Subject: A guide robot for reception areas

Hello,

We are a sheet-metal and plastics shop. We sell reception counters and information kiosks from our catalogue to hotels, clinics and sports venues. Customers now ask for a wheeled robot that greets visitors, checks their skin temperature, leads them to a room and brings small parcels along. We expect to build 200 a year.

It works indoors on smooth floors, ten hours on one charge, at a walking pace of at least 1 m/s. It meets 1:12 ramps, 10 mm door sills and 30 mm lift gaps. It should fit within 550 x 550 mm and 1,400 mm high, turn round on the spot inside a 750 mm circle, and weigh no more than 65 kg so that two people can lift it.

It carries two loads of 15 kg behind a locked door, each a box of up to 200 x 200 x 150 mm. The open door must take a 70 N pull at its edge.

The touch screen should measure at least 8 inches. It must face a child with eyes at 1,000 mm and an adult with eyes at 1,700 mm, both 1 m away, to within 10 degrees, and turn at least 40 degrees to either side. People will shove the head, so it must take 200 N sideways undamaged.

If the robot touches anything, it must stop within half a metre. It needs an emergency stop to ISO 13850, and must stay put on a ramp without power.

Our chargers and spares are 24 V. Our dock has two level electrodes, one above the other, centred 137 and 165 mm above the floor. The robot backs onto them.

Our moulding press takes nothing larger than 500 x 250 mm across the parting. Two fitters will build the robots in small batches with hand tools and an arbor press.

Regards,
Product manager

The designer's answer:

**What the floor asks of the wheels**

I put the empty robot at 55 kg, an estimate, so with both loads it is 85 kg. On a 1:12 ramp the slope pulls with 85 x 9.81 x sin 4.8° = 70 N. On 165 mm wheels that is 70 x 0.0825 / 2 = 2.9 N m each. A hub motor with 5 N m rated and 12 N m peak leaves room for rolling resistance and sills, and at 140 rpm it gives 1.2 m/s. A geared motor would do the same work, but it would lie across the base where I want the battery. Each hub motor has a spring-applied 4 N m brake, which holds the ramp without power.

Turning on the spot wants the two drive wheels at mid-length, with castors at the corners. Six wheels on a rigid frame fail at the first sill: the castors climb it and the drive wheels hang. Sprung drive wheels would cure that, but a spring has one setting for both 55 and 85 kg. I choose a rocker on each side, with the drive wheel in front and the rear castor behind. Its pivot lies 68 mm behind the axle and 81 mm ahead of the castor's swivel, so with the castor turned sideways the wheel takes 81/149, or 54 %, of whatever rests on the pivot. With the centre of mass over the axle, the drive wheels carry about 37 % of the weight, 309 N laden. Climbing then needs a friction below 0.25. The drive wheel can move about 8 mm below the castors and 13 mm above them before rubber buffers meet.

Each rocker is a milled aluminium carrier with an 8 mm steel tail. It swings in plain flanged bushes on a 16 mm hardened pin. The pin stands out of its block like a cantilever: 286 N x 53 mm = 15 N m, or 38 MPa.

**A well for the battery**

The chassis is one 4 mm steel sheet, folded into a well between two wings. The 24 V, 20 Ah battery stands in the well, low and between the wheels. It holds 480 Wh, which at an average of 45 W is 10.7 hours. The navigation computer and motor driver stand on the rear wing, so the battery comes out forwards. An aluminium deck above carries the power and control boards and the laser scanner, which looks out through a slot under the cabinet.

**A frame inside, skins outside**

A 200 N shove on the head, 760 mm above the cabinet's floor, makes 152 N m there. I could let the outer skins carry it, but they must come off for service. So a frame carries it: a steel floor plate, four 20 x 20 aluminium profiles, two steel side rails, a 5 mm door frame and an aluminium top plate. Four steel pillars stand it on the deck.

The skins are too large for the moulding press, and folded metal would not give the round shoulders. They are ABS, formed from 4 mm sheet, routed and painted. This asks for draft, generous radii and openings cut afterwards. The door is two formed ABS skins bonded together, the inner one 5 mm thick from 6 mm sheet, on concealed hinges with friction springs. A solenoid latch locks it, and a cord to a knob under the floor opens it without power. The knob hangs in the laser slot, within anyone's reach, so a printed guard with two screws covers it.

Two formed trays lie on folded aluminium shelves. Between the lower tray's floor and the upper shelf's rib there are 191 mm, and each tray is 242 x 254 mm inside at its floor.

**Aiming the screen**

A fixed screen at 10° up, with its middle 1,132 mm high, would miss the tall adult by 20°. So the head tilts from 5° down to 25° up and pans 45° each way. At full tilt the glass is within 4° of that adult's eyes, and fully nodded it is within 1° of the child's. At 10° down I estimate only 24 mm between chin and shoulders with the head panned, which is tight for a finger. Stopping 5° earlier adds about 100 x sin 5° = 9 mm, which makes 33 mm.

Both axes use the same servo, rated 0.9 N m, through toothed belts. Pan has 2:1, so 1.8 N m less losses; I rate it at 1.5. Tilt has 3:1 and is rated at 2.5. A current limit holds both to 4.5 N m, which is 157 N in the belt. A tension spring balances the head. At 10° up it pulls about 31 N on a 24 mm lever, 0.74 N m.

The shove decides the neck. The two pan bearings are 28 mm apart, so 200 N at the head's middle puts about 1.6 kN on the upper one, and near the head's top 2.6 kN, against a static rating of about 3 kN. At 22 mm apart the top would give 3.2 kN. One tilt bearing gets the whole shove along its axis. There I would allow a small 688 about 150 N, so both are flanged 608 bearings, which allow 1,370 / 4 = 340 N. The tilt yoke is 4 mm folded steel. One cheek takes the whole shove 75 mm above its root: 15 N m, or 88 MPa.

The display is 9.6 inches. The face glass has two open holes for the cameras, because the thermal camera cannot see through glass. Head shell, bezel, neck shrouds and side strips fit the press, at 264 x 234 and 446 x 88 mm at most, so they are moulded. Collar, throat and ears have awkward undersides and are printed in PA12 powder.

**Stopping**

The stop button, the bump strip and a watchdog each drop two relays in series. Wheels, servos and latch lose their supply and the brakes close, while the computers stay on. The brakes give 8 / 0.0825 = 97 N, or 1.14 m/s² laden.

**Wires, assembly, service**

The trunk rises behind the cabinet's liner. Its three leads for head and tilt servo pass through the 20 mm bore of the neck shaft, with a slack loop to the head. The CAN sockets must be of a type used nowhere else on the boards, so a 5 V sensor lead cannot go into them.

The fitters build rockers and base first, then deck, cabinet frame, shelves and door. The pan drive and the yoke are pressed together on the bench, with each press force taken by the bearing rings and not through the balls. Shells, collar and head follow. The skirt halves go on last and come off first: the front one for the battery, the rear one for computer and driver. The boards are reached through a sealed lid under the lower shelf. That shelf is wider than the door's opening, so it has to be unscrewed and held up meanwhile.

**Check against the brief**

- Plan size: met as drawn, 496 x about 460 mm with bump strip and contacts. With the wheels 235 mm out and strips on the sides, the width grows to 2 x (235 + 22.5 half tyre + 3.5 skirt + 10 strip) = 542 mm before any clearance beside the wheels, so the 550 is still to be checked. Height: met, 1,257 mm at full upward tilt. Turning circle: met, about 600 mm.
- Mass: 55 kg by estimate, to be weighed.
- Speed: met, 1 m/s on the level, where the controller caps the 1.2 m/s that the motors give. Ten hours: not shown. The 45 W is a guess; the 12 V units can draw 3.8 x 12 = 46 W and the lifted brakes 2 x 0.4 x 24 = 19 W more. The real average power must be worked out and tested; above 48 W it takes a larger battery.
- Ramp: met, 2.9 N m against 5 driving and 4 holding.
- Sills: doubtful from a standstill, where the front castors ask 261 x tan 42.8° = 242 N, a friction of 242 / 309 = 0.78. Larger castors or a run-up must be worked out, then tested. Lift gaps: to be tested. A 75 mm castor wheel drops 3 mm into a 30 mm gap.
- Boxes: met, 200 x 200 x 150 mm in 242 x 254 x 191; 15 kg puts 37 N on each of a shelf's four M4 screws, 3 MPa on the ABS liner. Locked door: met; the release knob in the laser slot is out of reach until the two screws of its guard are undone.
- Door pull of 70 N: to be tested. In an inner panel of 3.5 mm I estimate 39 MPa on the open stop, against a yield of about 42. That margin is thin, so the panel is 5 mm: 39 x (3.5 / 5)² = 19 MPa.
- Screen size, aim and turn: met, 9.6 inches for 8, 4° off for 10°, 45° for 40°.
- 200 N on the head: missed. The track is only 380 mm, so the robot tips at 55 x 9.81 x 190 / 1,116 = 92 N at most. Wheels inside a narrow skirt cost me that. The wheels must stand further out and the head lower, with cabinet, tilt range and brakes worked out anew: at 65 kg and 235 mm out, 200 N may act at 65 x 9.81 x 235 / 200 = 749 mm at most. Neither this nor the further switch strips that I call for below are in the model that follows yet, and both hold up its release. With the base held, yoke (88 MPa of 235), neck shaft (67 N m, 32 MPa) and bearings take the 200 N; the cross-drilled tilt shaft is still to be worked out.
- Half a metre after a touch: missed at the sides, at the rear and higher up, where nothing feels a touch. Switch strips must also cover the skirt's sides and rear, the cabinet and the head, clear of the dock, the door's gap, the sensors and the screen; what they leave bare is still to be checked. On the front bump strip it is 0.44 m at 1 m/s, laden and level, plus the brakes' closing time, for which 60 ms are left; to be tested. It needs a friction of 97 / 309 = 0.31, and more as braking unloads the drive wheels, which must be worked out first. At 1.2 m/s it would be 0.63 m, so the controller caps the speed at 1 m/s, laden or not, since nothing weighs the load. Down the ramp the brakes leave only (97 - 70) / 85 = 0.32 m/s², and 1 m/s would take about 1.6 m. So the ramps must be marked in the robot's map, for it to creep down them at 0.4 m/s, which isn't set up yet: 0.4² / (2 x 0.32) = 0.25 m, plus the closing time; to be tested too. That misses your 1 m/s there, and stays open until you agree, or until both the brakes and the drive wheels' grip grow.
- Emergency stop: fitted at the rear with two normally closed contacts; ISO 13850 still to be assessed. For it, the white shell behind the button must turn yellow.
- Dock: met, contacts centred 137 and 165 mm up. 24 V: open until you confirm that your chargers suit a lithium iron phosphate battery.
- Skin temperature: to be tested.

One more trade-off remains. The pan belt can be tightened with only the side strips and the rear shell off, but changing it means removing head, neck and collar.

design.py (build123d, millimetres) builds the pieces and their assembly, and ends with product, the parts list, where each made piece names the folder of its shop programs. Its other words: bodies: what moves as one, the first standing still; joins: how the copies of a body hold; joints: a tree, each at 0 in the pose drawn; after: joints that move first; holds_by: the pair that keeps a setting, or hand, or load; lifts_off: kept on by its weight, or free to be pulled out; stops: copies that meet at the end of a range; couples: gears, screws, belts and cables; rolls: how it runs on the floor; springs: their two ends; cables: drawn only; order: each copy with the way it comes from, and how far; show: about six seconds of the product at work; comes_out: pulls right out; along: threaded on before the wire is fixed; carries: the load of its use; yearly: how many are made in a year; spec: the ratings, loads, sizes and flows of such a product; drives: what moves each axis; tools: tool points with their payload. Part 1 of 4:

FILE: design.py
"""Reception and guide robot: two hub motors on rockers, a cabinet with one door, a screen head that pans and tilts."""

import math
from functools import cache

from build123d import *


def sin(degrees):
    return math.sin(math.radians(degrees))


def cos(degrees):
    return math.cos(math.radians(degrees))


def tan(degrees):
    return math.tan(math.radians(degrees))


def at(point, up=(0, 0, 1), x=None):
    """A place whose z points along up."""
    return Plane(point, x_dir=x, z_dir=up).location


def corners(x, y):
    return [(-x, -y), (x, -y), (-x, y), (x, y)]


SIDES = (1, -1)  # the robot's left (+x), then its right
FRONT, REAR = -1, 1
UP = (Align.CENTER, Align.CENTER, Align.MIN)
DOWN = (Align.CENTER, Align.CENTER, Align.MAX)
CUT = Mode.SUBTRACT
FLIP = Rot(180, 0, 0)
ABOUT = Rot(0, 0, 180)
CLEAR = {3: 3.4, 4: 4.5, 5: 5.5, 6: 6.6, 8: 9}  # clearance holes for screws
PITCH = {3: 0.5, 4: 0.7, 5: 0.8, 6: 1, 8: 1.25}
PRESS = 0.02  # seats of bearings and dowels are so much under size
SLIP = 0.1  # holes that go over a dowel are so much over size

# ---------------------------------------------------------------- sizes of the skin
WALL = 3.5  # of the formed panels
DRAFT = 2
CROWN = 2300  # radius across the front and the back
CORNER_R = 48
SEAM_GAP = 0.3  # on each side of a seam

# The torso's own frame starts at the middle of the hem's front and leans back with the door.
LEAN = 4
TORSO_FRONT, HEM_Z = 206, 350
TORSO = Pos(0, -TORSO_FRONT, HEM_Z) * Rot(-LEAN, 0, 0)
BACK = ABOUT * TORSO  # the back leans in as the front does
TORSO_HALF, TORSO_H = 225, 623  # at the hem's front corners; on the seam, which stands upright under the side strips
TAPER = 3
SHOULDER_R = 68
ROOF_DRAFT = 1.2
ROOF_R = 460
DOOR_H, DOOR_DEEP, DOOR_GAP = 520, 22, 2.5
CORNER_Y = 54  # the middle of the front corners' radius
PULL_H, PULL_LONG, PULL_OUT = 335, 80, 30  # finger recess beside the door
LAMP_Y, BUTTON_H, LAMP_H = 76, 382, (356, 338, 320, 302)
EYE_H = 228  # sonar in the door
STOP_H = 536  # stop button on the back

STRIP_LOW, STRIP_TOP = 162, 608
STRIP_WIDE = (60, 88)  # at the bottom, at the top
STRIP_PROUD, STRIP_WALL = 17, 2.5
STRIP_SCREWS = [(x, h) for h in (240, 496) for x in (-16, 16)]
STRIP_SEAT = 2.2
CUFF_H, CUFF_D = 200, 16  # round recess near the lower end

SKIRT_LOW = 25
SKIRT_HALF, SKIRT_DEEP = 248, 221  # at its lower edge
SKIRT_TAPER, SKIRT_LEAN = 4, 2.5
SKIRT = Pos(0, -SKIRT_DEEP, SKIRT_LOW) * Rot(-SKIRT_LEAN, 0, 0)  # the middle of its front
HEM_GAP = 2
SLOT_Z = 312  # floor of the laser slot
RAMP_Y, RAMP = -162, 35  # where that floor starts to rise, and how steeply
LEDGE_R = 10
LASER_Y, LASER_D, LASER_WAY = -157, 70, 76
SONAR_D, SONAR_X, SONAR_H = 16, 97, 256
SIDE_SONAR = (58, 280)  # ahead of the seam, above the floor
BARREL_HOLE, LAMP_HOLE, STOP_HOLE = 16.5, 8.2, 22.5  # for sonars, buttons and the charge socket; for lamps; for the stop button
PEEP, PEEP_H = (44, 10), 185  # window of the floor camera
PEEP_DOWN, PEEP_NOSE, PEEP_CASE = 20, 9, (60, 22, 22)  # it sees the floor from 0.2 m ahead
BUMPER, BUMPER_H = (380, 25, 10), 28
HATCH, HATCH_H = (132, 106), 150  # opening for the service panel
HATCH_SCREWS = corners(73, 45)

NECK_Y = -25
COLLAR_R, COLLAR_NOSE, COLLAR_LOW = 78, 56, 916
WELL_R, WELL_Z = 73, 948
NECK_W, NECK_DEEP, NECK_R, NECK_WALL = 128, 84, 14, 2.5
POD = Pos(0, -154, 941) * Rot(78, 0, 0)  # the depth camera's window
POD_FACE, POD_BACK, POD_BACK_AT = (80, 25), (124, 30), (0, -100, 946)
WINDOW, WINDOW_T = (66, 18), 1.5
GRILLE = Pos(0, -126, 957.2) * Rot(8.5, 0, 0)  # on the pod's top
GRILLE_SIZE, GRILLE_T = (52, 84, 40), 1

HEAD_Z = 1116
TILT = 10  # the head looks up
HEAD = Pos(0, NECK_Y, HEAD_Z) * Rot(-TILT, 0, 0)
HEAD_HALF, HEAD_HIGH, HEAD_R, HEAD_BOW = 132, 116, 59, 8
HEAD_ROWS = [(-88, 0), (-66, 0.3), (-44, 0.6), (-22, 0.9), (0, 1.3), (21, 2.2), (41, 5), (58, 11.5), (71, 21.5), (80, 34), (84, 49)]  # y, inset
HEAD_WALL, MOULD_DRAFT = 2.5, 1
FACE_Y, GLASS_T, GLASS_INSET = -95, 2, 9
SCREEN, SCREEN_R, SCREEN_GAP = (206, 129), 2, 1  # the gap runs all round, between display and glass
LENSES = [(-18, 92), (18, 92)]
EAR_R, EAR_X, EAR_HIGH, EAR_HOLE, EAR_CATCH = 48, 134, 6, 38, -7
THROAT = (144, -65, -67)  # the slot for the neck: width, front edge, top edge

# ---------------------------------------------------------------- sizes inside
PLATE = 4  # chassis, deck, floor and top plate
WHEEL_R, WHEEL_W, TRACK = 82.5, 45, 380
PAN_Z, WELL_HALF = 32, 84  # underside and inside of the battery well
CASTOR_D, CASTOR_H, CASTOR_TRAIL, CASTOR_PLATE, CASTOR_HOLES = 75, 100, 18, (60, 2.5), corners(24, 24)
CASTOR_X, CASTOR_Y = 150, 149
WING, WING_Z = (446, 400), {FRONT: CASTOR_H, REAR: 129}  # undersides; the rockers' tails swing under the rear wing
ARCH = (164, 96)  # cut-out for a wheel

# A rocker on each side carries the drive wheel and the rear castor, so all six wheels share the load, whatever is carried.
PIVOT_Y, PIVOT_Z, PIVOT_D, PIVOT_L, BUSH_D = 68, 54, 16, 78, 18
PIVOT_CLIP = (15.2, 1)  # DIN 471, 16 x 1: groove, thickness
PIVOT_BLOCK, PIVOT_BLOCK_Z, PIVOT_SCREW_Z, PIVOT_DOWEL_Z = 30, (41, 119), (80, 100), (68, 112)
ROCK = (-4, 6.6)  # the drive wheel 8 below the castors, and 13 above them
CARRIER_X, CARRIER_W, CARRIER_H, CARRIER_BEVEL = 140, 40, 60, 4
CARRIER_Y, SADDLE_Y = (-28, 80), 44  # its ends, at the pivot's height; the end of the cap's seat
AXLE_D, AXLE_FLAT, AXLE_OUT = 16, 7, 44
SLAB = 8  # axle caps, tails and castor pads
CAP_Y, CAP_SCREWS, CAP_SEAT = (-56, 27), corners(12, 19), WHEEL_R - AXLE_FLAT + 0.5  # the cap stands off its seat, and so squeezes the axle
CARRIER_TAPS = {5: (4.2, 13, 17), 8: (6.8, 15, 19)}  # core, depth of the thread, of the hole
KEY_WAY = 10  # in the chassis, under each of the cap's screws
BUFFER, BUFFER_Y = (20, 15, 6), -44  # across, high, stud
TAIL_X, TAIL_W, TAIL_SCREW_Y, TAIL_WAY = 137, 28, (30, 62), (33, 18)
CLIFFS, CLIFF_D, CLIFF_DEEP = corners(203, 180), 12, 24  # sensors that look down past the castors
BATTERY = (170, 156, 140)
BATTERY_PAD, BATTERY_PAD_Z = (120, 30, WELL_HALF - BATTERY[1] / 2), 62
STRAP_T, STRAP_H, STRAP_SCREWS = 2, BATTERY[2] + BATTERY_PAD[2] - 1, corners(99, 20)  # it squeezes a pad onto the battery
BOX_AT, BOX_SCREWS, BOX_FLANGE = (90, 142), corners(81, 34), 2  # computer and motor driver stand behind, so that the battery comes out in front
SPACERS = {end: [(side * 195, end * y) for side in SIDES] for end, y in ((FRONT, 148), (REAR, 122))}
PILLARS, PILLAR_D = corners(198, 100), 16
DECK_Z, DECK = 272, (424, 340)
DECK_WAYS, WAY_D = [(-70, -62), (85, -62), (-70, 118), (85, 118)], 40
PAN_TABS, DECK_TABS = (130, 116), (24, 296)  # y and z of the skirt's screws
LASER_SCREWS = corners(20, 20)
POWER_AT, POWER, POWER_HOLES = (-58, 25), (150, 132), corners(70, 61) + [(0, -61), (0, 61)]
CONTROL_AT, CONTROL, CONTROL_HOLES = (82, 25), (100, 120), corners(45, 55)
POWER_PLUGS = {"battery": (-52, -56), "driver": (-52, 58), "stop": (-24, 59), "switch": (-11, 59), "dock": (14, 59), "charger": (31, 59), "head": (47, -59),
               "computer": (58, -59), "control": (68, -36), "signals": (68, 8)}
CONTROL_PLUGS = {"power": (-43, -36), "signals": (-44, 8), "tilt": (44, -40), "pan": (44, -27), "latch": (44, -15), "door": (44, 0), "cheek": (44, 18),
                 **{name: (11.5 * (k - 3), -54) for k, name in enumerate(("sonar 7", "sonar 2", "cliff 1", "bumper", "cliff 2", "sonar 1", "sonar 6"))},
                 **{name: (11.5 * (k - 3), 54) for k, name in enumerate(("sonar 3", "cliff 3", "driver", "computer", "cliff 4", "sonar 5", "sonar 4"))}}
BOARD_T, BOARD_UP, STANDOFF_D = 1.6, 8, 4.2
CONTACT, CONTACT_H, CONTACT_SCREW_X = (100, 12, 8), (-38, -10), 35
PANEL_PROUD, PANEL_T = 6, 3
PANEL_PARTS = [(-32, 28), (32, 28)]  # power switch, charge socket

FLOOR_Z, TOP_Z, TOP_T = 352, 856, PLATE
FLOOR_TOP = FLOOR_Z + PLATE
POST, POST_CORE, POST_X, POSTS_Y = 20, 5, 163, (-86, 95)
POSTS = [(side * POST_X, y) for side in SIDES for y in POSTS_Y]
LINER_T, LINER_BACK, LINER_R = 3, 135, 15
LINER_HALF = POST_X - POST / 2
LINER_SCREW_Z = 810
SHELF_Z, SHELF_T, SHELF_Y, SHELF_PLAY = (386, 600), 3, (-144, 124), 0.2  # their tops: the lower lies above the door's sill
SHELF_SIDE, SHELF_RIB, SHELF_SCREW = 24, 20, 14  # flanges up, flanges down, screws above the top
GUIDE = (20, 3, 215)  # leg, wall, length
TRAY, TRAY_T, TRAY_Y = (252, 264, 18), 3, -6
BAY, BAY_Y = (276, 144), POWER_AT[1]  # opening in the floor, over the boards' sockets, fuses and screws
LID, LID_R, LID_SCREWS = (294, 176, 2), 8, [(x, y) for x in (-110, 0, 110) for y in (-80, 80)]
LID_SEAL_T, LID_Z = 1.5, FLOOR_TOP + 1.25
TRUNK_Y, TRUNK_WAY, TRUNK_CLAMP_Z = 146, (72, 18), (450, 800)
RAIL_T, RAIL_W, RAIL_IN, RAIL_FOOT = 4, 64, 9, 30
RAIL_SCREWS = [(-20, -20), (-20, 20)]  # from the foot's heel
FRAME_Y, FRAME_T, FRAME_OUT = 32, 5, 37  # door frame, in the torso's frame
FRAME_FLANGE, FRAME_R = (340, 30), 6  # its flanges run on under the jambs
OPENING, OPENING_R = (264, 35, 485), 14
FRAME_SCREW_X = (110, 160)  # at the sill, where a driver reaches them through the opening; at the lintel
PANEL_Y, PANEL_WALL, PANEL_DRAFT, BOND = 28.5, 5, 6, 0.5  # the door's inner panel, and the glue between it and the skin
FOOT_Y = PANEL_Y - PANEL_WALL
HINGE_H, HINGE_Y, HINGE_OUT = (90, 380), 44, 34
ARM_T, ARM_R, ARM_SCREW_X = 10, 29, (82, 136)
LUG, LUG_SCREW_X = (28.5, 16, 14), (9, 18)
DOOR_SWING, DOWEL_D = 105, 5
HINGE_PIN_L = 30
HINGE_SPRING = dict(wire=2, outer=10.5, active_coils=5, free_length=20.5, fitted_length=HINGE_PIN_L - ARM_T - 3)  # 185 N on the bushes' flanges: both hinges hold 0.5 N m, the door asks 0.34
DOOR_BUFFERS = [(146, 225), (146, 305)]
STRIKER_H, STRIKER_T, STRIKER_X, STRIKER_SCREW_X = 262, 8, 171, (108, 124)
STRIKER_W, STRIKER_EYE, LATCH_PLAY = 24, 12, 0.2
LATCH = Pos(STRIKER_X, FRAME_Y + FRAME_T, STRIKER_H - 4)  # the bolt catches 7 deep, and lets go with 2 to spare
LATCH_STROKE, LATCH_BOLT, LATCH_BOLT_Y, LATCH_SCREWS = 9, 10, 14.7, [(19, -10), (19, -44)]
LATCH_TAIL, RELEASE_AT = 60, (180, -150)  # without power, a knob under the floor draws the bolt
GUARD_T, GUARD_SCREWS = 2.5, [(side * 15, 0) for side in SIDES]  # a screwed guard keeps hands off that knob
REED_AT, REED_SHIFT = (159, 60), 10  # the magnet; the reed lies higher, so that the pole faces one of its blades

STAGE_Z, STAGE_T, STAGE_SCREWS = 912, 4, corners(75, 55)  # top of the neck's bracket
PAN_BEARING = (30, 42, 7)  # 6806
HOUSING = (48, 68, 9, 35)  # body, flange, its thickness, length
HOUSING_PCD, SHOULDER_D = 58, 38.6
HOUSING_TOP = STAGE_Z + HOUSING[2]
SHAFT_BORE, SHAFT_FLANGE, SHAFT_SCREWS = 20, (54, 11), corners(13, 16)
SPIGOT, DRIVE_PIN, DRIVE_PIN_L = (26, 8), (-21, 0), 28  # the spigot centres turntable and yoke; the pin clocks them and drives them from the pulley
TURNTABLE_Z, TURNTABLE_T = 952, 4
PAN_RANGE, PAN_STOP_R = 45, 50
TILT_Z, TILT_RANGE = 1035, (-5, 25)
COLLAR_LEGS = corners(46, 42)
BELT_PITCH, BELT_W = 3, 9  # HTD 3M
WHEEL_TEETH, PAN_TEETH, TILT_TEETH = 60, 30, 20
BELT_TEETH = {PAN_TEETH: 85, TILT_TEETH: 75}
PULLEY_L, PULLEY_SET, BELT_Z = 20, 4, 18.6  # the belt's middle, from the servo's ears
SERVO_HOLES, SERVO_EAR = [(x, y) for x in (-34.85, 14.65) for y in (-5, 5)], 2.5
SERVO_CASE, SERVO_MIDDLE = (40.4, 20), -10.1
SLIDE, SLIDE_SCREWS, SLIDE_WAY = (-46, 18, 68), [(-32, -26), (-32, 26)], (-1, 5)  # the pan servo's plate: its ends and width; it slides in to take the belt
YOKE_X, YOKE_T, YOKE_W, YOKE_WAIST, YOKE_TOP = 49, 4, 64, (56, 1000), TILT_Z + 18
SERVO_STANDOFF, SERVO_LEAN = 25, 12
SHROUD_SCREW, YOKE_TAB = (41, 1020), (18, 14)
TILT_BEARING, TILT_SEAT = (8, 22, 7), 21.99  # F608
HUB_X, HUB_L, HUB_PCD, HUB_PIN_Z, CROSS_PIN = 54.5, 15.5, 26, 5.5, 3
HUB = (10.4, 18, 34, 4)  # boss against the bearing, body, flange, its thickness
LEVER_X, LEVER_W, LEVER_R, SLEEVE_D, ANCHOR_D = -46, 10, 24, 10, 4
ANCHOR_Z, ANCHOR_NECK = -64, 2.8  # the yoke's pin, from the lever's; the spring's lengths are those inside its hooks, which go round both necks
BALANCE_X = -31
BALANCE = dict(wire=1.4, outer=10, active_coils=24, free_length=55, fitted_length=ANCHOR_NECK - ANCHOR_Z)  # 2.6 N a mm; its moment follows the head's over the whole range
PLATE_Y, HEAD_T, CHEEK_PLAY, CHEEK_ROOT = -79, 2, 0.2, (-68, 8)
THROAT_WALL, THROAT_GAP, THROAT_SCREW_Y, THROAT_SCREW_Z = 2, 2, (-48, 54), -61
HEAD_SCREWS, BEZEL_SCREWS, VESA = corners(95, 84), corners(82, 84), corners(37.5, 37.5)
SCREEN_SEAL, SCREEN_SEAL_T, SCREEN_SEAL_GAP = [size + 0.4 for size in SCREEN], 1.5, 1
HEAD_BOARD_Z, HEAD_BOARD_HOLES = 30, corners(50, 36)
CAMERA_SCREW_X = 30
FAN_Z, FAN_SCREWS = 22, [(-12, -12), (12, 12)]


# ---------------------------------------------------------------- places that follow from the sizes
def corner_x(h):
    """The middle of the front corner's radius, h up the torso."""
    return TORSO_HALF - CORNER_R - h * tan(TAPER)


def side_x(y, h):
    """The torso's half width in front of the seam."""
    return TORSO_HALF + (y - CORNER_Y) * tan(DRAFT) - h * tan(TAPER)


def seam_y(h):
    return (TORSO_FRONT - h * sin(LEAN)) / cos(LEAN)


def on_crown(x, h):
    """On the bowed face of torso or skirt: z points out, y up."""
    turn = math.degrees(math.asin(x / CROWN))
    return at((x, CROWN * (1 - cos(turn)), h), (sin(turn), -cos(turn), 0), (cos(turn), sin(turn), 0))


def flank(side):
    """On the torso's seam at the hem, in the robot's frame: z points out of that side, y up the seam."""
    return at((TORSO * Pos(side * side_x(seam_y(0), 0), seam_y(0), 0)).position, (side * CHEEK.X, 0, CHEEK.Z), (0, side, 0))


def on_cheek(h):
    """On the front shell's left side, behind the finger recess: z points out."""
    y = LAMP_Y + (BUTTON_H - h) * tan(LEAN)
    return at((side_x(y, h), y, h), (1, -tan(DRAFT), tan(TAPER)))


def on_skirt(side, end, y, z):
    """On the skirt's side: z points out."""
    x = SKIRT_HALF - y * tan(DRAFT) - (z - SKIRT_LOW) * tan(SKIRT_TAPER)
    return at((side * x, end * y, z), (side, end * tan(DRAFT), tan(SKIRT_TAPER)))


def hinge(h):
    """On the door's axis, which runs beside its right edge, in the torso's frame."""
    return Pos(-corner_x(h) - HINGE_OUT, HINGE_Y, h) * Rot(0, TAPER, 0)


def rail_place(side):
    """At the heel of a side rail: x points out, the rail's face lies under the strip's blocks."""
    heel = Plane(flank(side)).offset(-RAIL_IN).intersect(Axis((0, 0, FLOOR_TOP), (1, 0, 0)))
    return at(heel, x=(side, 0, 0))


def frame_y(z):
    """Where the door frame's middle lies at that height."""
    return -TORSO_FRONT + (FRAME_Y + FRAME_T / 2) / cos(LEAN) + (z - HEM_Z) * tan(LEAN)


def pitch_r(teeth):
    return teeth * BELT_PITCH / (2 * math.pi)


def belt_centres(teeth):
    """Distance between the axes of the large pulley and a small one."""
    big, small, centres = pitch_r(WHEEL_TEETH), pitch_r(teeth), 60
    for _ in range(20):
        a = math.asin((big - small) / centres)
        centres = (BELT_PITCH * BELT_TEETH[teeth] - big * (math.pi + 2 * a) - small * (math.pi - 2 * a)) / (2 * math.cos(a))
    return centres


CHEEK = Plane(TORSO * on_cheek(0)).z_dir
RAIL_LEAN = math.degrees(math.atan2(CHEEK.Z, CHEEK.X))
UPRIGHT = TORSO.inverse()  # the robot's frame, seen from the torso's
RAIL_SHIFT = (TOP_Z - FLOOR_TOP) * tan(RAIL_LEAN)
FRAME_SCREWS = {z: [(x, frame_y(z) + 20) for x in (-outer, 0, outer)] for z, outer in zip((FLOOR_TOP, TOP_Z), FRAME_SCREW_X)}
DOOR_STOP_TURN = DOOR_SWING + math.degrees(math.asin((FRAME_Y + FRAME_T + DOWEL_D / 2 - HINGE_Y) / ARM_R))  # there an arm's pin meets the frame's back
DOOR_STOP = (ARM_R * cos(DOOR_STOP_TURN), ARM_R * sin(DOOR_STOP_TURN))
PAN_STOPS = [(0, end * PAN_STOP_R) for end in (FRONT, REAR)]
NECK = Pos(0, NECK_Y, 0)
PAN_SERVO = at((0, NECK_Y + belt_centres(PAN_TEETH), STAGE_Z + STAGE_T), x=(0, -1, 0))
TILT_AXIS = NECK * Pos(0, 0, TILT_Z)
NOD = HEAD.inverse() * TILT_AXIS  # seen from the head
TILT_PINION = (-belt_centres(TILT_TEETH) * sin(SERVO_LEAN), -belt_centres(TILT_TEETH) * cos(SERVO_LEAN))
TILT_SERVO = TILT_AXIS * at((YOKE_X - SERVO_STANDOFF - SERVO_EAR, *TILT_PINION), (1, 0, 0), (0, -cos(SERVO_LEAN), -sin(SERVO_LEAN)))
TILT_STOPS = [(-LEVER_R * sin(a), -LEVER_R * cos(a)) for end, side in zip(TILT_RANGE, (-1, 1))
              for a in [end - TILT + side * math.degrees(math.asin((LEVER_W + SLEEVE_D) / 2 / LEVER_R))]]  # y and z from the axis
STOP = BACK * on_crown(0, STOP_H)


# ---------------------------------------------------------------- features that several pieces use
def trim(point, normal, inset=0.0):
    """What lies outside a face that is moved in by inset, as a block to cut away."""
    return Plane(point, z_dir=normal).offset(-inset) * Solid.make_box(3000, 3000, 1500, Plane((-1500, -1500, 0)))


def pin(d, depth, above=0.0):
    """The room of a hole that goes depth into a face at z = 0."""
    return Solid.make_cylinder(d / 2, depth + above, Plane.XY.offset(-depth))


def holes(places, d, depth, above=0.0):
    return [(place if isinstance(place, Location) else Pos(*place)) * pin(d, depth, above) for place in places]


def folded(points, t, r):
    """Section of bent sheet, t thick with inside radius r, about a middle line through points."""
    spots = [Vector(p) for p in points]
    ways = [(b - a).normalized() for a, b in zip(spots, spots[1:])]
    lefts = [Vector(-w.Y, w.X) for w in ways]
    mitres = [lefts[0], *((a + b) / (1 + a.dot(b)) for a, b in zip(lefts, lefts[1:])), lefts[-1]]
    turns = [a.cross(b).Z for a, b in zip(ways, ways[1:])]
    with BuildSketch(mode=Mode.PRIVATE) as section:
        with BuildLine():
            Polyline(*(p - m * t / 2 for p, m in zip(spots, mitres)), *[p + m * t / 2 for p, m in zip(spots, mitres)][::-1], close=True)
        make_face()
        for p, m, turn in zip(spots[1:], mitres[1:], turns):
            for side in (1, -1):
                fillet(section.vertices().sort_by_distance(p + m * side * t / 2)[0], r if side * turn > 0 else r + t)
    return section.sketch


def turned(profile):
    """A solid of revolution about z from (radius, z) points."""
    with BuildPart(mode=Mode.PRIVATE) as part:
        with BuildSketch(Plane.XZ):
            with BuildLine():
                Polyline(*profile, close=True)
            make_face()
        revolve(axis=Axis.Z)
    return part.part


def boss(d, length, draft=MOULD_DRAFT):
    """A moulded boss or pin, d across at its tip on z = 0; it widens toward its root, below."""
    return turned([(0, 0), (0, -length), (d / 2 + length * tan(draft), -length), (d / 2, 0)])


def ring(inner, outer, low, high):
    return turned([(inner / 2, low), (outer / 2, low), (outer / 2, high), (inner / 2, high)])


# ---------------------------------------------------------------- outer bodies
@cache
def torso_half(inset=0.0, past=0.0):
    """The torso on one side of its seam, solid, inset by a wall; it runs on below the hem and past the seam."""
    with BuildPart(mode=Mode.PRIVATE) as half:
        with Locations((0, 200, 280)):
            Box(600, 600, 760)
        add(UPRIGHT * trim((0, past, HEM_Z), (0, 1, 0)), mode=CUT)
        with Locations((0, CROWN, 300)):
            Cylinder(CROWN - inset, 1000, mode=Mode.INTERSECT)
        for side in SIDES:
            add(trim((side * TORSO_HALF, CORNER_Y, 0), (side, -tan(DRAFT), tan(TAPER)), inset), mode=CUT)
        with Locations(Pos(0, seam_y(TORSO_H), TORSO_H) * Rot(ROOF_DRAFT, 0, 0) * Pos(0, 0, -ROOF_R)):
            with Locations((0, 0, ROOF_R + 200)):
                above = Box(700, 700, 700, mode=Mode.PRIVATE)
            roof = Cylinder(ROOF_R - inset, 800, rotation=(0, 90, 0), mode=Mode.PRIVATE)
        add(above - roof, mode=CUT)
        fillet(half.faces().sort_by(Axis.Z)[-1].edges().sort_by(lambda e: abs(e.center().X))[2:], SHOULDER_R - inset)
        fillet(half.faces().sort_by(Axis.Y)[0].edges().sort_by(Axis.Z)[1:], CORNER_R - inset)
    return half.part


@cache
def finger_recess(grow=0.0):
    with BuildPart(mode=Mode.PRIVATE) as recess:
        with BuildSketch(Plane(Pos(corner_x(PULL_H) + PULL_OUT + 30, CORNER_Y + grow, PULL_H) * Rot(0, -TAPER, 0) * Rot(90, 0, 0))):
            RectangleRounded(60 + 2 * grow, PULL_LONG + 2 * grow, 18 + grow)
        extrude(amount=70, taper=-DRAFT)
        fillet(recess.faces().sort_by(Axis.Y)[-1].edges(), 12 + grow)
    return recess.part


@cache
def skirt_half(end, inset=0.0, past=0.0, above=0):
    """Half of the base, built toward -y, solid, inset by a wall; it runs on beyond both edges and past the seam."""
    with BuildPart(mode=Mode.PRIVATE) as half:
        with Locations((0, past - 150, 150 + above / 2)):
            Box(600, 300, 440 + above)
        with Locations(SKIRT * Pos(0, CROWN, 150)):
            Cylinder(CROWN - inset, 800, mode=Mode.INTERSECT)
        for side in SIDES:
            add(trim((side * SKIRT_HALF, 0, SKIRT_LOW), (side, -tan(DRAFT), tan(SKIRT_TAPER)), inset), mode=CUT)
        fillet(half.faces().sort_by(Axis.Y)[0].edges().sort_by(Axis.Z)[1:3], CORNER_R - inset)
        if end == FRONT:
            y, z = RAMP_Y + inset * tan((RAMP + DRAFT) / 2), SLOT_Z - inset
            with BuildSketch(Plane.YZ) as slot:
                Polygon((y - 100, z - 100 * tan(DRAFT)), (y, z), (y + 120, z + 120 * tan(RAMP)), (y - 100, z + 120), align=None)
                fillet(slot.vertices().sort_by(Axis.Y)[1], 40 + inset)
            extrude(amount=300, both=True, mode=CUT)
            fillet([e for e in half.edges(Select.NEW) if e.center().Z < 369 and (abs(e.center().X) > 100 or e.center().Y < -200)], LEDGE_R - inset)
    return half.part


def head_outline(inset):
    """The head seen from the front: four flat arcs and four round corners."""
    x, z = HEAD_HALF - inset, HEAD_HIGH - inset
    with BuildSketch(mode=Mode.PRIVATE) as outline:
        with BuildLine():
            for s in SIDES:
                ThreePointArc((s * (x - HEAD_BOW), -s * (z - HEAD_BOW)), (s * x, 0), (s * (x - HEAD_BOW), s * (z - HEAD_BOW)))
                ThreePointArc((s * (x - HEAD_BOW), s * (z - HEAD_BOW)), (0, s * z), (-s * (x - HEAD_BOW), s * (z - HEAD_BOW)))
        make_face()
        fillet(outline.vertices(), HEAD_R - 0.7 * inset)
    return outline.sketch


def across(y):
    """The plane square to y; its x is x and its y is z, and it faces the front."""
    return Plane.XZ.offset(-y)


@cache
def head_body(wall=0.0):
    last = len(HEAD_ROWS) - 1
    with BuildPart(mode=Mode.PRIVATE) as body:
        for k, (y, inset) in enumerate(HEAD_ROWS):
            before, after = HEAD_ROWS[max(k - 1, 0)], HEAD_ROWS[min(k + 1, last)]
            slope = 90 if k == last else math.degrees(math.atan2(after[1] - before[1], after[0] - before[0]))
            with BuildSketch(across(y - wall * (sin(slope) if k else 0.4))):
                add(head_outline(inset + wall * cos(slope)))
        loft()
    return body.part


@cache
def strip_body(inset=0.0):
    """A side strip, solid; z stands square to the torso's side, y runs up its seam."""
    low, top = STRIP_LOW + inset, STRIP_TOP - inset
    a, b = (w / 2 - inset for w in STRIP_WIDE)
    with BuildPart(mode=Mode.PRIVATE) as body:
        with BuildSketch(Plane.XY.offset(-40)) as plan:
            Polygon((-a, low), (a, low), (b, top), (-b, top), align=None)
            fillet(plan.vertices(), 24 - inset)
        extrude(amount=70, taper=DRAFT)
        with BuildSketch(Plane.YZ):
            with BuildLine():
                face = Line((STRIP_LOW + 70, STRIP_PROUD - inset), (STRIP_TOP - 54, STRIP_PROUD - inset))
                shoulder = JernArc(face @ 1, (1, 0), 92 - inset, -42)
                wrist = JernArc(face @ 0, (-1, 0), 400 - inset, 12)
                Polyline(shoulder @ 1, ((shoulder @ 1).X, -50), ((wrist @ 1).X, -50), wrist @ 1)
            make_face()
        extrude(amount=60, both=True, mode=Mode.INTERSECT)
        outer = [e for f in body.faces() if f.normal_at().Z > 0.5 for e in f.edges()]
        fillet([e for e in outer if abs(e.center().X) > 5 or not STRIP_LOW + 20 < e.center().Y < STRIP_TOP - 20], 8 - inset)
    return body.part


def strip_seat():
    """The torso under a strip, in the strip's frame."""
    under = Solid.make_box(140, STRIP_TOP - STRIP_LOW + 60, 90, Plane((-70, STRIP_LOW - 30, -70)))
    return [(flank(1).inverse() * half * torso_half()) & under for half in (TORSO, BACK)]


def collar_plan(radius):
    """The opening in the shoulders, as an upright prism."""
    with BuildPart(mode=Mode.PRIVATE) as prism:
        with BuildSketch(Plane.XY.offset(COLLAR_LOW - 30)):
            with Locations((0, NECK_Y - COLLAR_NOSE / 2)):
                RectangleRounded(2 * radius, 2 * radius + COLLAR_NOSE, radius - 8)
        extrude(amount=120)
    return prism.part


def trapezium(out, low, high):
    """An outline on the torso's front, out beyond the middles of its corners."""
    return [(-corner_x(low) - out, low), (corner_x(low) + out, low), (corner_x(high) + out, high), (-corner_x(high) - out, high)]


@cache
def door_relief(inset=0.0, glue=0.0):
    """All that lies in front of the door's inner panel: its rim follows the skin, its middle is raised."""
    edge = inset * tan(45 - PANEL_DRAFT / 2)
    with BuildPart(mode=Mode.PRIVATE) as relief:
        with Locations((0, 3, DOOR_H / 2)):
            Box(420, 36, DOOR_H + 40)
        add(torso_half(WALL + BOND + PANEL_WALL - inset - glue), mode=CUT)
        with BuildSketch(across(PANEL_Y - inset)) as flat:
            Polygon(*trapezium(-4 - edge, 22 + edge, DOOR_H - 22 - edge), align=None)
            fillet(flat.vertices(), 16 - edge)
        extrude(amount=32, taper=-PANEL_DRAFT)
        fillet([*relief.edges(Select.NEW)], 2.5 + inset)
        fillet(relief.faces().sort_by(Axis.Y)[-1].edges(), 6 - inset)
    return relief.part


def tray_body(inset=0.0, past=0.0):
    with BuildPart(mode=Mode.PRIVATE) as body:
        with BuildSketch(Plane.XY.offset(inset)):
            RectangleRounded(TRAY[0] - 4 - 2 * inset, TRAY[1] - 4 - 2 * inset, 18 - inset)
        extrude(amount=TRAY[2] - inset + past, taper=-5)
        fillet(body.faces().sort_by(Axis.Z)[0].edges(), 7 - inset)
    return body.part


# ---------------------------------------------------------------- base: chassis and rockers
def skirt_tabs(end, low, y, z, radius):
    """Two tabs, bent from a plate whose underside is at low, that lie against the skirt's sides."""
    tabs = []
    for side in SIDES:
        inside = on_skirt(side, end, y, z) * Pos(0, 0, -WALL - PLATE / 2)
        out = Plane(inside).z_dir
        slope, middle = out.Z / math.hypot(out.X, out.Y), low + PLATE / 2 - inside.position.Z
        tip = -math.copysign(10, middle)
        section = folded([(-30, middle), (-middle * slope, middle), (-tip * slope, tip)], PLATE, radius)
        tabs.append(at(inside.position, x=(out.X, out.Y, 0)) * extrude(Plane.XZ * section, 13, both=True, mode=Mode.PRIVATE))
    return tabs


def skirt_screws(y, z, ends=(FRONT, REAR)):
    return [on_skirt(side, end, y, z) for end in ends for side in SIDES]


def on_rear_wall(x, z):
    """Outside the battery well: z points to the rear, y up."""
    return at((x, WELL_HALF + PLATE, z), (0, 1, 0), (-1, 0, 0))


def on_wings(spots):
    return [Pos(x, y, WING_Z[FRONT if y < 0 else REAR] + PLATE) for x, y in spots]


PIVOT_X = CARRIER_X - CARRIER_W / 2 - 1 - PIVOT_BLOCK  # the block's inner face
PIVOT_SCREWS, PIVOT_DOWELS = ([on_rear_wall(side * (PIVOT_X + PIVOT_BLOCK / 2), z) for side in SIDES for z in heights] for heights in (PIVOT_SCREW_Z, PIVOT_DOWEL_Z))
PIVOT_SPAN = PIVOT_BLOCK + CARRIER_W + 2.2  # between the circlips, with both bushes' flanges and 0.2 of end play
PIVOT_END = (PIVOT_L - PIVOT_SPAN) / 2


def make_chassis():
    front, rear, floor, wall = WING_Z[FRONT] + PLATE / 2, WING_Z[REAR] + PLATE / 2, PAN_Z + PLATE / 2, WELL_HALF + PLATE / 2
    with BuildPart() as chassis:
        with BuildSketch(Plane.YZ):
            add(folded([(-WING[1] / 2, front), (-wall, front), (-wall, floor), (wall, floor), (wall, rear), (WING[1] / 2, rear)], PLATE, PLATE))
        extrude(amount=WING[0] / 2, both=True)
        with BuildSketch():
            RectangleRounded(*WING, 36)
            with Locations(*[(side * (ARCH[0] + 50), 0) for side in SIDES]):
                Rectangle(100, 2 * ARCH[1], mode=CUT)
        extrude(amount=WING_Z[REAR] + PLATE, mode=Mode.INTERSECT)
        for end, low in WING_Z.items():
            add(skirt_tabs(end, low, *PAN_TABS, PLATE))
        add(holes(skirt_screws(*PAN_TABS), 4, 10), mode=CUT)
        add(holes(on_wings([(side * CASTOR_X + x, y - CASTOR_Y) for side in SIDES for x, y in CASTOR_HOLES] + SPACERS[FRONT] + SPACERS[REAR]), CLEAR[6], PLATE), mode=CUT)
        add(holes(on_wings([(side * BOX_AT[0] + x, BOX_AT[1] + y) for side in SIDES for x, y in BOX_SCREWS]), 4, PLATE), mode=CUT)
        add(holes(on_wings(CLIFFS), CLIFF_D + 0.5, PLATE), mode=CUT)
        with Locations((0, 0, PAN_Z + PLATE)):
            add(holes(STRAP_SCREWS, 4, PLATE) + holes([(side * CARRIER_X + x, y) for side in SIDES for x, y in CAP_SCREWS], KEY_WAY, PLATE), mode=CUT)
        add(holes(PIVOT_SCREWS, CLEAR[8], PLATE) + holes(PIVOT_DOWELS, DOWEL_D + SLIP, PLATE), mode=CUT)
        with BuildSketch(*[Plane(on_rear_wall(side * TAIL_X, CASTOR_H + SLAB / 2)) for side in SIDES]):
            RectangleRounded(*TAIL_WAY, 3)
        extrude(amount=-PLATE, mode=CUT)
    return chassis.part


SPACER_L = {end: DECK_Z - low - PLATE for end, low in WING_Z.items()}
PILLAR_L = FLOOR_Z - DECK_Z - PLATE
TAP_DEEP = {6: 20, 8: 24}  # drilled; the thread is 5 shorter


def tapped_rod(d, length, thread):
    with BuildPart() as rod:
        Cylinder(d / 2, length, align=UP)
        chamfer(rod.edges().filter_by(GeomType.CIRCLE), 0.5)
        add(holes([FLIP, Pos(0, 0, length)], thread, TAP_DEEP[thread] - 5), mode=CUT)
        add(holes([FLIP, Pos(0, 0, length)], round(thread - PITCH[thread] + 0.01, 1), TAP_DEEP[thread]), mode=CUT)
    return rod.part


def make_front_spacer():
    return tapped_rod(PILLAR_D, SPACER_L[FRONT], 6)


def make_rear_spacer():
    return tapped_rod(PILLAR_D, SPACER_L[REAR], 6)


def make_pillar():
    return tapped_rod(PILLAR_D, PILLAR_L, 8)


def make_pivot_block():
    """About its middle in x; it lies against the well's rear wall, on two dowels."""
    low, top = PIVOT_BLOCK_Z
    with BuildPart() as block:
        with Locations((0, WELL_HALF - PIVOT_BLOCK / 2, low)):
            Box(PIVOT_BLOCK, PIVOT_BLOCK, top - low, align=UP)
        add(at((PIVOT_BLOCK / 2, PIVOT_Y, PIVOT_Z), (1, 0, 0)) * pin(PIVOT_D - PRESS, PIVOT_BLOCK), mode=CUT)
        screws, dowels = ([at((0, WELL_HALF, z), (0, 1, 0)) for z in heights] for heights in (PIVOT_SCREW_Z, PIVOT_DOWEL_Z))
        add(holes(screws, 8, TAP_DEEP[8] - 5) + holes(dowels, DOWEL_D - PRESS, PIVOT_BLOCK), mode=CUT)
        add(holes(screws, 6.8, TAP_DEEP[8] - 2.5), mode=CUT)
    return block.part


def make_pivot_pin():
    """Cut from ground linear shaft, h6; it is pressed in as far as its inner circlip."""
    with BuildPart() as pivot:
        Cylinder(PIVOT_D / 2, PIVOT_L, align=UP)
        chamfer(pivot.edges().filter_by(GeomType.CIRCLE), 0.5)
        with Locations(Pos(0, 0, PIVOT_END) * FLIP, Pos(0, 0, PIVOT_END + PIVOT_SPAN)):
            add(ring(PIVOT_CLIP[0], PIVOT_D, 0, PIVOT_CLIP[1] + 0.1), mode=CUT)
    return pivot.part


def make_carrier():
    """About its middle in x. The axle lies in the slot with its flat against the slot's floor; the rear end is bevelled to swing clear of the wall."""
    low, (front, rear), seat = CASTOR_H - CARRIER_H, CARRIER_Y, CAP_SEAT
    with BuildPart() as carrier:
        with BuildSketch(Plane.YZ):
            Polygon((front, seat), (SADDLE_Y, seat), (SADDLE_Y, low), *[(rear + (PIVOT_Z - z) * tan(CARRIER_BEVEL), z) for z in (low, CASTOR_H)], (front, CASTOR_H), align=None)
            with Locations((0, WHEEL_R)):
                Rectangle(AXLE_D + 0.1, 2 * AXLE_FLAT, mode=CUT)
            with Locations((PIVOT_Y, PIVOT_Z)):
                Circle(BUSH_D / 2, mode=CUT)
        extrude(amount=CARRIER_W / 2, both=True)
        chamfer(carrier.edges().filter_by(GeomType.CIRCLE), 0.5)
        for d, spots in ((5, [Pos(x, y, seat) * FLIP for x, y in CAP_SCREWS]), (8, [(0, y, CASTOR_H) for y in TAIL_SCREW_Y])):
            core, deep, drilled = CARRIER_TAPS[d]
            add(holes(spots, d, deep), mode=CUT)
            add(holes(spots, core, drilled), mode=CUT)
    return carrier.part


def make_axle_cap():
    """Its nose carries the buffer that ends the wheel's rise."""
    with BuildPart() as cap:
        with BuildSketch():
            with Locations((0, sum(CAP_Y) / 2)):
                RectangleRounded(CARRIER_W, CAP_Y[1] - CAP_Y[0], 4)
            with Locations(*CAP_SCREWS):
                Circle(CLEAR[5] / 2, mode=CUT)
            with Locations((0, BUFFER_Y)):
                Circle(3, mode=CUT)
        extrude(amount=SLAB)
    return cap.part


def castor_seat(tip):
    """Tapped for a castor on the origin, with a tongue that ends at tip from the drive axle; it is turned over for the other side."""
    with BuildSketch(mode=Mode.PRIVATE) as seat:
        RectangleRounded(CASTOR_PLATE[0] + 4, CASTOR_PLATE[0] + 4, 4)
        with Locations((TAIL_X - CASTOR_X, 0)):
            RectangleRounded(TAIL_W, CASTOR_Y - tip, 4, align=(Align.CENTER, Align.MAX))
        with Locations(*CASTOR_HOLES):
            Circle(3, mode=CUT)
    return seat.sketch


def make_rocker_tail():
    with BuildPart() as tail:
        extrude(castor_seat(TAIL_SCREW_Y[0] - 12), SLAB)
        add(holes([(CARRIER_X - CASTOR_X, y - CASTOR_Y, SLAB) for y in TAIL_SCREW_Y], CLEAR[8], SLAB) + holes([(0, 0, SLAB)], 6, SLAB), mode=CUT)
    return tail.part


def make_castor_pad():
    """On the front wing; the axle cap's buffer meets its tongue."""
    with BuildPart() as pad:
        extrude(castor_seat(-CARRIER_Y[0]), SLAB)
    return pad.part


def make_battery_strap():
    leg, low, top = BATTERY[0] / 2 + 1 + STRAP_T / 2, STRAP_T / 2, STRAP_H + STRAP_T / 2
    with BuildPart() as strap:
        with BuildSketch(Plane.XZ):
            add(folded([(-leg - 22, low), (-leg, low), (-leg, top), (leg, top), (leg, low), (leg + 22, low)], STRAP_T, STRAP_T))
        extrude(amount=30, both=True)
        add(holes([(x, y, STRAP_T) for x, y in STRAP_SCREWS], CLEAR[4], STRAP_T), mode=CUT)
    return strap.part


BOARD_SPOTS = [(cx + x, cy + y) for (cx, cy), spots in ((POWER_AT, POWER_HOLES), (CONTROL_AT, CONTROL_HOLES)) for x, y in spots]


def make_deck():
    with BuildPart() as deck:
        with BuildSketch(Plane.XY.offset(DECK_Z)):
            RectangleRounded(*DECK, 12)
            with Locations((0, LASER_Y)):
                RectangleRounded(LASER_D + 6, LASER_D + 6, 12)
            with Locations(*DECK_WAYS):
                Circle(WAY_D / 2, mode=CUT)
            with Locations(*SPACERS[FRONT], *SPACERS[REAR]):
                Circle(CLEAR[6] / 2, mode=CUT)
            with Locations(*PILLARS):
                Circle(CLEAR[8] / 2, mode=CUT)
            with Locations(*[(x, LASER_Y + y) for x, y in LASER_SCREWS]):
                Circle(CLEAR[3] / 2, mode=CUT)
            with Locations(*BOARD_SPOTS):
                Circle(STANDOFF_D / 2, mode=CUT)
        extrude(amount=PLATE)
        for end in (FRONT, REAR):
            add(skirt_tabs(end, DECK_Z, *DECK_TABS, 5))
        add(holes(skirt_screws(*DECK_TABS), 4, 10), mode=CUT)
    return deck.part


def bare_board(size, spots):
    with BuildPart() as board:
        with BuildSketch():
            Rectangle(*size)
            with Locations(*spots):
                Circle(1.6, mode=CUT)
        extrude(amount=BOARD_T)
    return board.part


def make_power_board():
    return bare_board(POWER, POWER_HOLES)


def make_control_board():
    return bare_board(CONTROL, CONTROL_HOLES)


# ---------------------------------------------------------------- base: skirt
SONARS = [SKIRT * on_crown(side * SONAR_X, SONAR_H) for side in SIDES]
SIDE_SONARS = [on_skirt(side, FRONT, *SIDE_SONAR) for side in SIDES]
PEEP_AIM = Pos(0, 0, -WALL / 2) * Rot(PEEP_DOWN + SKIRT_LEAN, 0, 0)  # the floor camera's face, from its window
BUMPER_LEAD_X = 110
HATCH_AT = SKIRT * on_crown(0, HATCH_H)
HATCH_SPOTS = [SKIRT * on_crown(x, HATCH_H + h) for x, h in HATCH_SCREWS]
SKIRT_HOLES = skirt_screws(*PAN_TABS, (FRONT,)) + skirt_screws(*DECK_TABS, (FRONT,))


def skirt(end):
    with BuildPart() as shell:
        add(skirt_half(end))
        add(skirt_half(end, WALL, 5), mode=CUT)
        add(trim((0, 0, SKIRT_LOW), (0, 0, -1)), mode=CUT)
        add(trim((0, -SEAM_GAP, 0), (0, 1, 0)), mode=CUT)
        add(trim((0, end * TORSO_FRONT, HEM_Z), (0, -end * sin(LEAN), cos(LEAN)), HEM_GAP), mode=CUT)  # under the torso's hem
        add(holes(SKIRT_HOLES, CLEAR[4], 6, 1) + holes(SONARS, BARREL_HOLE, 6, 1), mode=CUT)
        if end == FRONT:
            with BuildSketch(Plane(TORSO).offset(-60)):  # way for the laser scanner, open to the rear
                with Locations((0, (UPRIGHT * Pos(0, LASER_Y, SLOT_Z)).position.Y + 50)):
                    SlotCenterToCenter(100, LASER_WAY, rotation=90)
            extrude(amount=70, mode=CUT)
            add(SKIRT * on_crown(BUMPER_LEAD_X, BUMPER_H) * pin(6, 6, 1), mode=CUT)  # for the bump strip's lead
            add(holes(SIDE_SONARS, BARREL_HOLE, 6, 1), mode=CUT)
            with BuildSketch(Plane((SKIRT * on_crown(0, PEEP_H)).position, (1, 0, 0), (0, -1, 0))):
                SlotOverall(*PEEP)
        else:
            add(holes(HATCH_SPOTS, CLEAR[4], 6, 1), mode=CUT)
            with BuildSketch(Plane(HATCH_AT.position, (1, 0, 0), (0, -1, 0))):
                RectangleRounded(*HATCH, 10)
        extrude(amount=10, both=True, mode=CUT)
    return shell.part


def make_front_skirt():
    return skirt(FRONT)


def make_rear_skirt():
    return skirt(REAR)


def make_camera_holder():
    """Bonded behind the front skirt's window, it aims the floor camera; z points out, y up."""
    wide, high, deep = PEEP_CASE
    with BuildPart() as holder:
        with Locations((0, 4, 0)):
            Box(wide + 6, high + 12, 18, align=DOWN)
        with Locations(Pos(0, 0, -CROWN) * Rot(90, 0, 0)):
            Cylinder(CROWN - WALL, 60, mode=Mode.INTERSECT)
        with Locations(PEEP_AIM * Pos(0, 0, -PEEP_NOSE)):
            Box(wide + 0.5, high + 0.5, deep, align=DOWN, mode=CUT)
        with BuildSketch(Plane(PEEP_AIM)):
            SlotOverall(*PEEP)
        extrude(amount=PEEP_NOSE, both=True, mode=CUT)
    return holder.part


def make_service_panel():
    """On the rear skirt's opening; z points out."""
    with BuildPart() as panel:
        with BuildSketch(Plane.XY.offset(PANEL_PROUD)):
            RectangleRounded(HATCH[0] + 30, HATCH[1] + 16, 16)
        extrude(amount=-10)
        fillet(panel.faces().sort_by(Axis.Z)[-1].edges(), 2)
        with Locations(Pos(0, 0, -CROWN) * Rot(90, 0, 0)):
            Cylinder(CROWN, 200, mode=CUT)
        with BuildSketch(Plane.XY.offset(1)):  # spigot
            RectangleRounded(HATCH[0] - 1.2, HATCH[1] - 1.2, 9.4)
        extrude(amount=-5)
        with BuildSketch(Plane.XY.offset(PANEL_PROUD - PANEL_T)):
            RectangleRounded(HATCH[0] - 7, HATCH[1] - 7, 7)
        extrude(amount=-10, mode=CUT)
        spots = [HATCH_AT.inverse() * spot for spot in HATCH_SPOTS]
        add(holes(spots, CLEAR[4], 5, 10) + holes([spot * Pos(0, 0, 4) for spot in spots], 8.4, 0, 10), mode=CUT)
        add(holes([(side * CONTACT_SCREW_X, h, PANEL_PROUD) for side in SIDES for h in CONTACT_H], CLEAR[4], 5), mode=CUT)
        add(holes([(x, h, PANEL_PROUD) for x, h in PANEL_PARTS], BARREL_HOLE, 5), mode=CUT)
    return panel.part

def make_charging_contact():
    with BuildPart() as contact:
        Box(*CONTACT, align=UP)
        spots = [Pos(side * CONTACT_SCREW_X, 0, 0) * FLIP for side in SIDES]
        add(holes(spots, 4, CONTACT[2]), mode=CUT)
    return contact.part


# ---------------------------------------------------------------- cabinet frame
def rail_screws(z):
    shift = RAIL_SHIFT if z == TOP_Z else 0
    return [tuple((rail_place(side) * Pos(x - shift, y)).position)[:2] for side in SIDES for x, y in RAIL_SCREWS]


def frame_plate(half, front, back, z, t, rear_r, joint):
    """Floor or top plate, with the holes for the posts and rails that meet it at height joint."""
    with BuildPart(mode=Mode.PRIVATE) as plate:
        with BuildSketch(Plane.XY.offset(z)) as plan:
            Polygon((-half, front), (half, front), (half, back), (-half, back), align=None)
            fillet(plan.vertices().group_by(Axis.Y)[-1], rear_r)
            fillet(plan.vertices().group_by(Axis.Y)[0], 12)
            with Locations(*POSTS):
                Circle(CLEAR[6] / 2, mode=CUT)
            with Locations(*rail_screws(joint)):
                Circle(CLEAR[4] / 2, mode=CUT)
            with Locations((0, TRUNK_Y)):
                SlotOverall(*TRUNK_WAY, mode=CUT)
        extrude(amount=t)
    return plate.part


def make_floor_plate():
    with BuildPart() as plate:
        add(frame_plate(210, -175, 192, FLOOR_Z, PLATE, 42, FLOOR_TOP))
        add(holes([(x, y, FLOOR_TOP) for x, y in PILLARS], CLEAR[8], PLATE) + holes([(*RELEASE_AT, FLOOR_TOP)], 5, PLATE), mode=CUT)
        add(holes([(x, y, FLOOR_TOP) for x, y in FRAME_SCREWS[FLOOR_TOP]] + [(x, BAY_Y + y, FLOOR_TOP) for x, y in LID_SCREWS], 4, PLATE), mode=CUT)
        add(holes([(RELEASE_AT[0] + x, RELEASE_AT[1] + y, FLOOR_TOP) for x, y in GUARD_SCREWS], 4, PLATE), mode=CUT)
        with BuildSketch(Plane((0, BAY_Y, FLOOR_Z))):
            RectangleRounded(*BAY, LID_R)
        extrude(amount=PLATE, mode=CUT)
    return plate.part


def make_release_guard():
    """Cup over the release knob; it hangs under the floor plate from z = 0."""
    with BuildPart() as guard:
        with BuildSketch():
            RectangleRounded(44, 20, 4)
        extrude(amount=-GUARD_T)
        Cylinder(9, 8, align=DOWN)
        add(pin(14, 6), mode=CUT)
        add(holes(GUARD_SCREWS, CLEAR[4], GUARD_T), mode=CUT)
    return guard.part


def lid_outline():
    with BuildSketch(mode=Mode.PRIVATE) as outline:
        RectangleRounded(*LID[:2], LID_R)
        with Locations(*LID_SCREWS):
            Circle(CLEAR[4] / 2, mode=CUT)
    return outline.sketch


def make_bay_lid():
    with BuildPart() as lid:
        extrude(lid_outline(), LID[2])
    return lid.part


def make_lid_seal():
    with BuildPart() as seal:
        with BuildSketch():
            add(lid_outline())
            RectangleRounded(*BAY, LID_R, mode=CUT)
        extrude(amount=LID_SEAL_T)
    return seal.part


def make_top_plate():
    with BuildPart() as plate:
        add(frame_plate(181, -138, 160, TOP_Z, TOP_T, 36, TOP_Z))
        add(holes([(x, y, TOP_Z + TOP_T) for x, y in STAGE_SCREWS], 4, TOP_T), mode=CUT)
        add(holes([(x, y, TOP_Z + TOP_T) for x, y in FRAME_SCREWS[TOP_Z]], CLEAR[4], TOP_T), mode=CUT)
    return plate.part


def post_section():
    """20 x 20 profile with four slots of 6."""
    with BuildSketch(mode=Mode.PRIVATE) as section:
        Rectangle(POST, POST)
        with PolarLocations(0, 4):
            Polygon((11, -3.1), (11, 3.1), (8.2, 3.1), (8.2, 5.5), (6.8, 5.5), (4.2, 2.9), (4.2, -2.9), (6.8, -5.5), (8.2, -5.5), (8.2, -3.1), align=None, mode=CUT)
    return section.sketch


def make_frame_post():
    length = TOP_Z - FLOOR_TOP
    with BuildPart() as post:
        extrude(post_section(), length)
        Hole(POST_CORE / 2)
        add(holes([FLIP, Pos(0, 0, length)], 6, 15), mode=CUT)
    return post.part


def make_side_rail():
    """From its heel on the floor plate."""
    high, back = TOP_Z - FLOOR_TOP, RAIL_T / 2 / cos(RAIL_LEAN)
    heel, top = (-back - RAIL_T / 2 * tan(RAIL_LEAN), RAIL_T / 2), (-back - (high - RAIL_T / 2) * tan(RAIL_LEAN), high - RAIL_T / 2)
    with BuildPart() as rail:
        with BuildSketch(Plane.XZ):
            add(folded([(-RAIL_FOOT, heel[1]), heel, top, (-RAIL_FOOT - RAIL_SHIFT, top[1])], RAIL_T, RAIL_T))
        extrude(amount=RAIL_W / 2, both=True)
        add(holes([(x - shift, y, z) for x, y in RAIL_SCREWS for shift, z in ((0, RAIL_T), (RAIL_SHIFT, high))], 4, RAIL_T), mode=CUT)
        add(holes([rail_place(1).inverse() * flank(1) * Pos(x, h, -RAIL_IN) for x, h in STRIP_SCREWS], 4, RAIL_T + 1, 1), mode=CUT)
    return rail.part


def liner_screws(z, lift=0.0):
    return [at((side * (LINER_HALF - LINER_T - lift), y, z), (-side, 0, 0), (0, 0, 1)) for side in SIDES for y in POSTS_Y]


LINER_HOLES = [spot for z in (*(top + SHELF_SCREW for top in SHELF_Z), LINER_SCREW_Z) for spot in liner_screws(z)]
SHELF_HALF = LINER_HALF - LINER_T - SHELF_PLAY - SHELF_T  # inside its side flanges


def make_liner():
    side, back = LINER_HALF - LINER_T / 2, LINER_BACK - LINER_T / 2
    with BuildPart() as liner:
        with BuildSketch(Plane.XY.offset(FLOOR_TOP + 0.5)):
            add(folded([(-side, -200), (-side, back), (side, back), (side, -200)], LINER_T, LINER_R))
        extrude(amount=TOP_Z - FLOOR_TOP - 1)
        add(TORSO * trim((0, FRAME_Y + FRAME_T + 0.5, 0), (0, -1, 0)), mode=CUT)
        with Locations(*[(0, frame_y(z), z) for z in (FLOOR_TOP, TOP_Z)]):  # round the door frame's flanges
            Box(FRAME_FLANGE[0], 2 * (FRAME_FLANGE[1] + 1), 2 * (FRAME_T + FRAME_R + 2), mode=CUT)
        add(holes(LINER_HOLES, CLEAR[4], LINER_T), mode=CUT)
    return liner.part


def make_shelf():
    """Its top lies on z = 0; the sides are bent up to the posts, front and back down as ribs."""
    side, middle, (front, back) = SHELF_HALF + SHELF_T / 2, -SHELF_T / 2, SHELF_Y
    with BuildPart() as shelf:
        with BuildSketch(across(sum(POSTS_Y) / 2)):
            add(folded([(-side, SHELF_SIDE), (-side, middle), (side, middle), (side, SHELF_SIDE)], SHELF_T, SHELF_T))
        extrude(amount=GUIDE[2] / 2, both=True)
        with BuildSketch(Plane.YZ):
            add(folded([(front - middle, -SHELF_RIB), (front - middle, middle), (back + middle, middle), (back + middle, -SHELF_RIB)], SHELF_T, SHELF_T))
        extrude(amount=SHELF_HALF - 3 * SHELF_T, both=True)
        add(holes(liner_screws(SHELF_SCREW, SHELF_PLAY + SHELF_T), CLEAR[4], SHELF_T), mode=CUT)
    return shelf.part


def make_tray_guide():
    """Angle along y, with its corner on the axis; its edge leads the tray through the door's opening."""
    leg, wall, length = GUIDE
    with BuildPart() as guide:
        with BuildSketch(Plane.XZ):
            Polygon((0, 0), (leg, 0), (leg, wall), (wall, wall), (wall, leg), (0, leg), align=None)
        extrude(amount=length / 2, both=True)
        add(holes([at((wall, y - sum(POSTS_Y) / 2, leg / 2), (1, 0, 0)) for y in POSTS_Y], CLEAR[4], wall), mode=CUT)
    return guide.part


def make_tray():
    with BuildPart() as tray:
        add(tray_body())
        add(tray_body(TRAY_T, 1), mode=CUT)
    return tray.part


# ---------------------------------------------------------------- torso shells and strips
CHEEK_HOLES = [(on_cheek(BUTTON_H), BARREL_HOLE)] + [(on_cheek(h), LAMP_HOLE) for h in LAMP_H]
STRIP_HOLES = [UPRIGHT * flank(side) * Pos(x, h, 0) for side in SIDES for x, h in STRIP_SCREWS if x * side < 0]
LINTEL_Z = (TORSO * Pos(0, 0, DOOR_H + DOOR_GAP)).position.Z
JAMB_FLAT = 6  # the jambs end upright for a cutter's width


def jamb_y(z):
    """The edge of the door's opening at that height, in the robot's frame."""
    return -TORSO_FRONT + (DOOR_DEEP + DOOR_GAP) / cos(LEAN) + (z - HEM_Z) * tan(LEAN)


def torso_shell(frame):
    """Formed, then trimmed at hem, seam and collar; frame is TORSO or BACK."""
    with BuildPart() as shell:
        add(torso_half())
        if frame is TORSO:
            add(finger_recess(), mode=CUT)
            add(torso_half(WALL, 5) - finger_recess(WALL), mode=CUT)
            with BuildSketch(Plane(UPRIGHT * Plane.YZ.location)):
                Polygon((-300, 300), (jamb_y(300), 300), (jamb_y(LINTEL_Z - JAMB_FLAT), LINTEL_Z - JAMB_FLAT), (jamb_y(LINTEL_Z - JAMB_FLAT), LINTEL_Z), (-300, LINTEL_Z), align=None)
            extrude(amount=300, both=True, mode=CUT)
            add([place * pin(d, 5, 1) for place, d in CHEEK_HOLES], mode=CUT)
        else:
            add(torso_half(WALL, 5), mode=CUT)
            add(on_crown(0, STOP_H) * pin(STOP_HOLE, 5, 1), mode=CUT)
        add(frame.inverse() * TORSO * trim((0, 0, 0), (0, 0, -1)), mode=CUT)
        add(UPRIGHT * trim((0, -SEAM_GAP, HEM_Z), (0, 1, 0)), mode=CUT)
        add(frame.inverse() * collar_plan(COLLAR_R), mode=CUT)
        add(holes(STRIP_HOLES, CLEAR[4], 6, 1), mode=CUT)
    return shell.part


def make_front_shell():
    return torso_shell(TORSO)


def make_rear_shell():
    return torso_shell(BACK)


def make_shell_block():
    """Bonded inside a shell, where a strip's screw passes to the rail; the seam lies toward -x."""
    off = STRIP_SCREWS[1][0]
    with BuildPart() as block:
        Box(24, 36, 10, align=UP)
        add(trim((-off, 0, RAIL_IN), (-CHEEK.Y, 0, math.hypot(CHEEK.X, CHEEK.Z)), WALL), mode=CUT)
        Hole(CLEAR[4] / 2)
    return block.part


def strip_bosses():
    return [Pos(x, h, 0) * turned([(0, -3), (5.4, -3), (5.8, STRIP_PROUD - 1.5), (0, STRIP_PROUD - 1.5)]) for x, h in STRIP_SCREWS]


def strip_wells():
    top = STRIP_PROUD + 2
    return [Pos(x, h, 0) * turned([(0, -4), (2.25, -4), (2.3, STRIP_SEAT), (3.9, STRIP_SEAT), (4.2, top), (0, top)]) for x, h in STRIP_SCREWS]


def make_side_strip():
    with BuildPart() as strip:
        add(strip_body())
        add(strip_body(STRIP_WALL) - strip_bosses(), mode=CUT)
        add(strip_seat(), mode=CUT)
        add(strip_wells(), mode=CUT)
        add(Pos(0, CUFF_H, STRIP_PROUD - 4) * FLIP * boss(CUFF_D, 6) - Pos(0, 0, -0.8) * strip_body(), mode=CUT)
    return strip.part
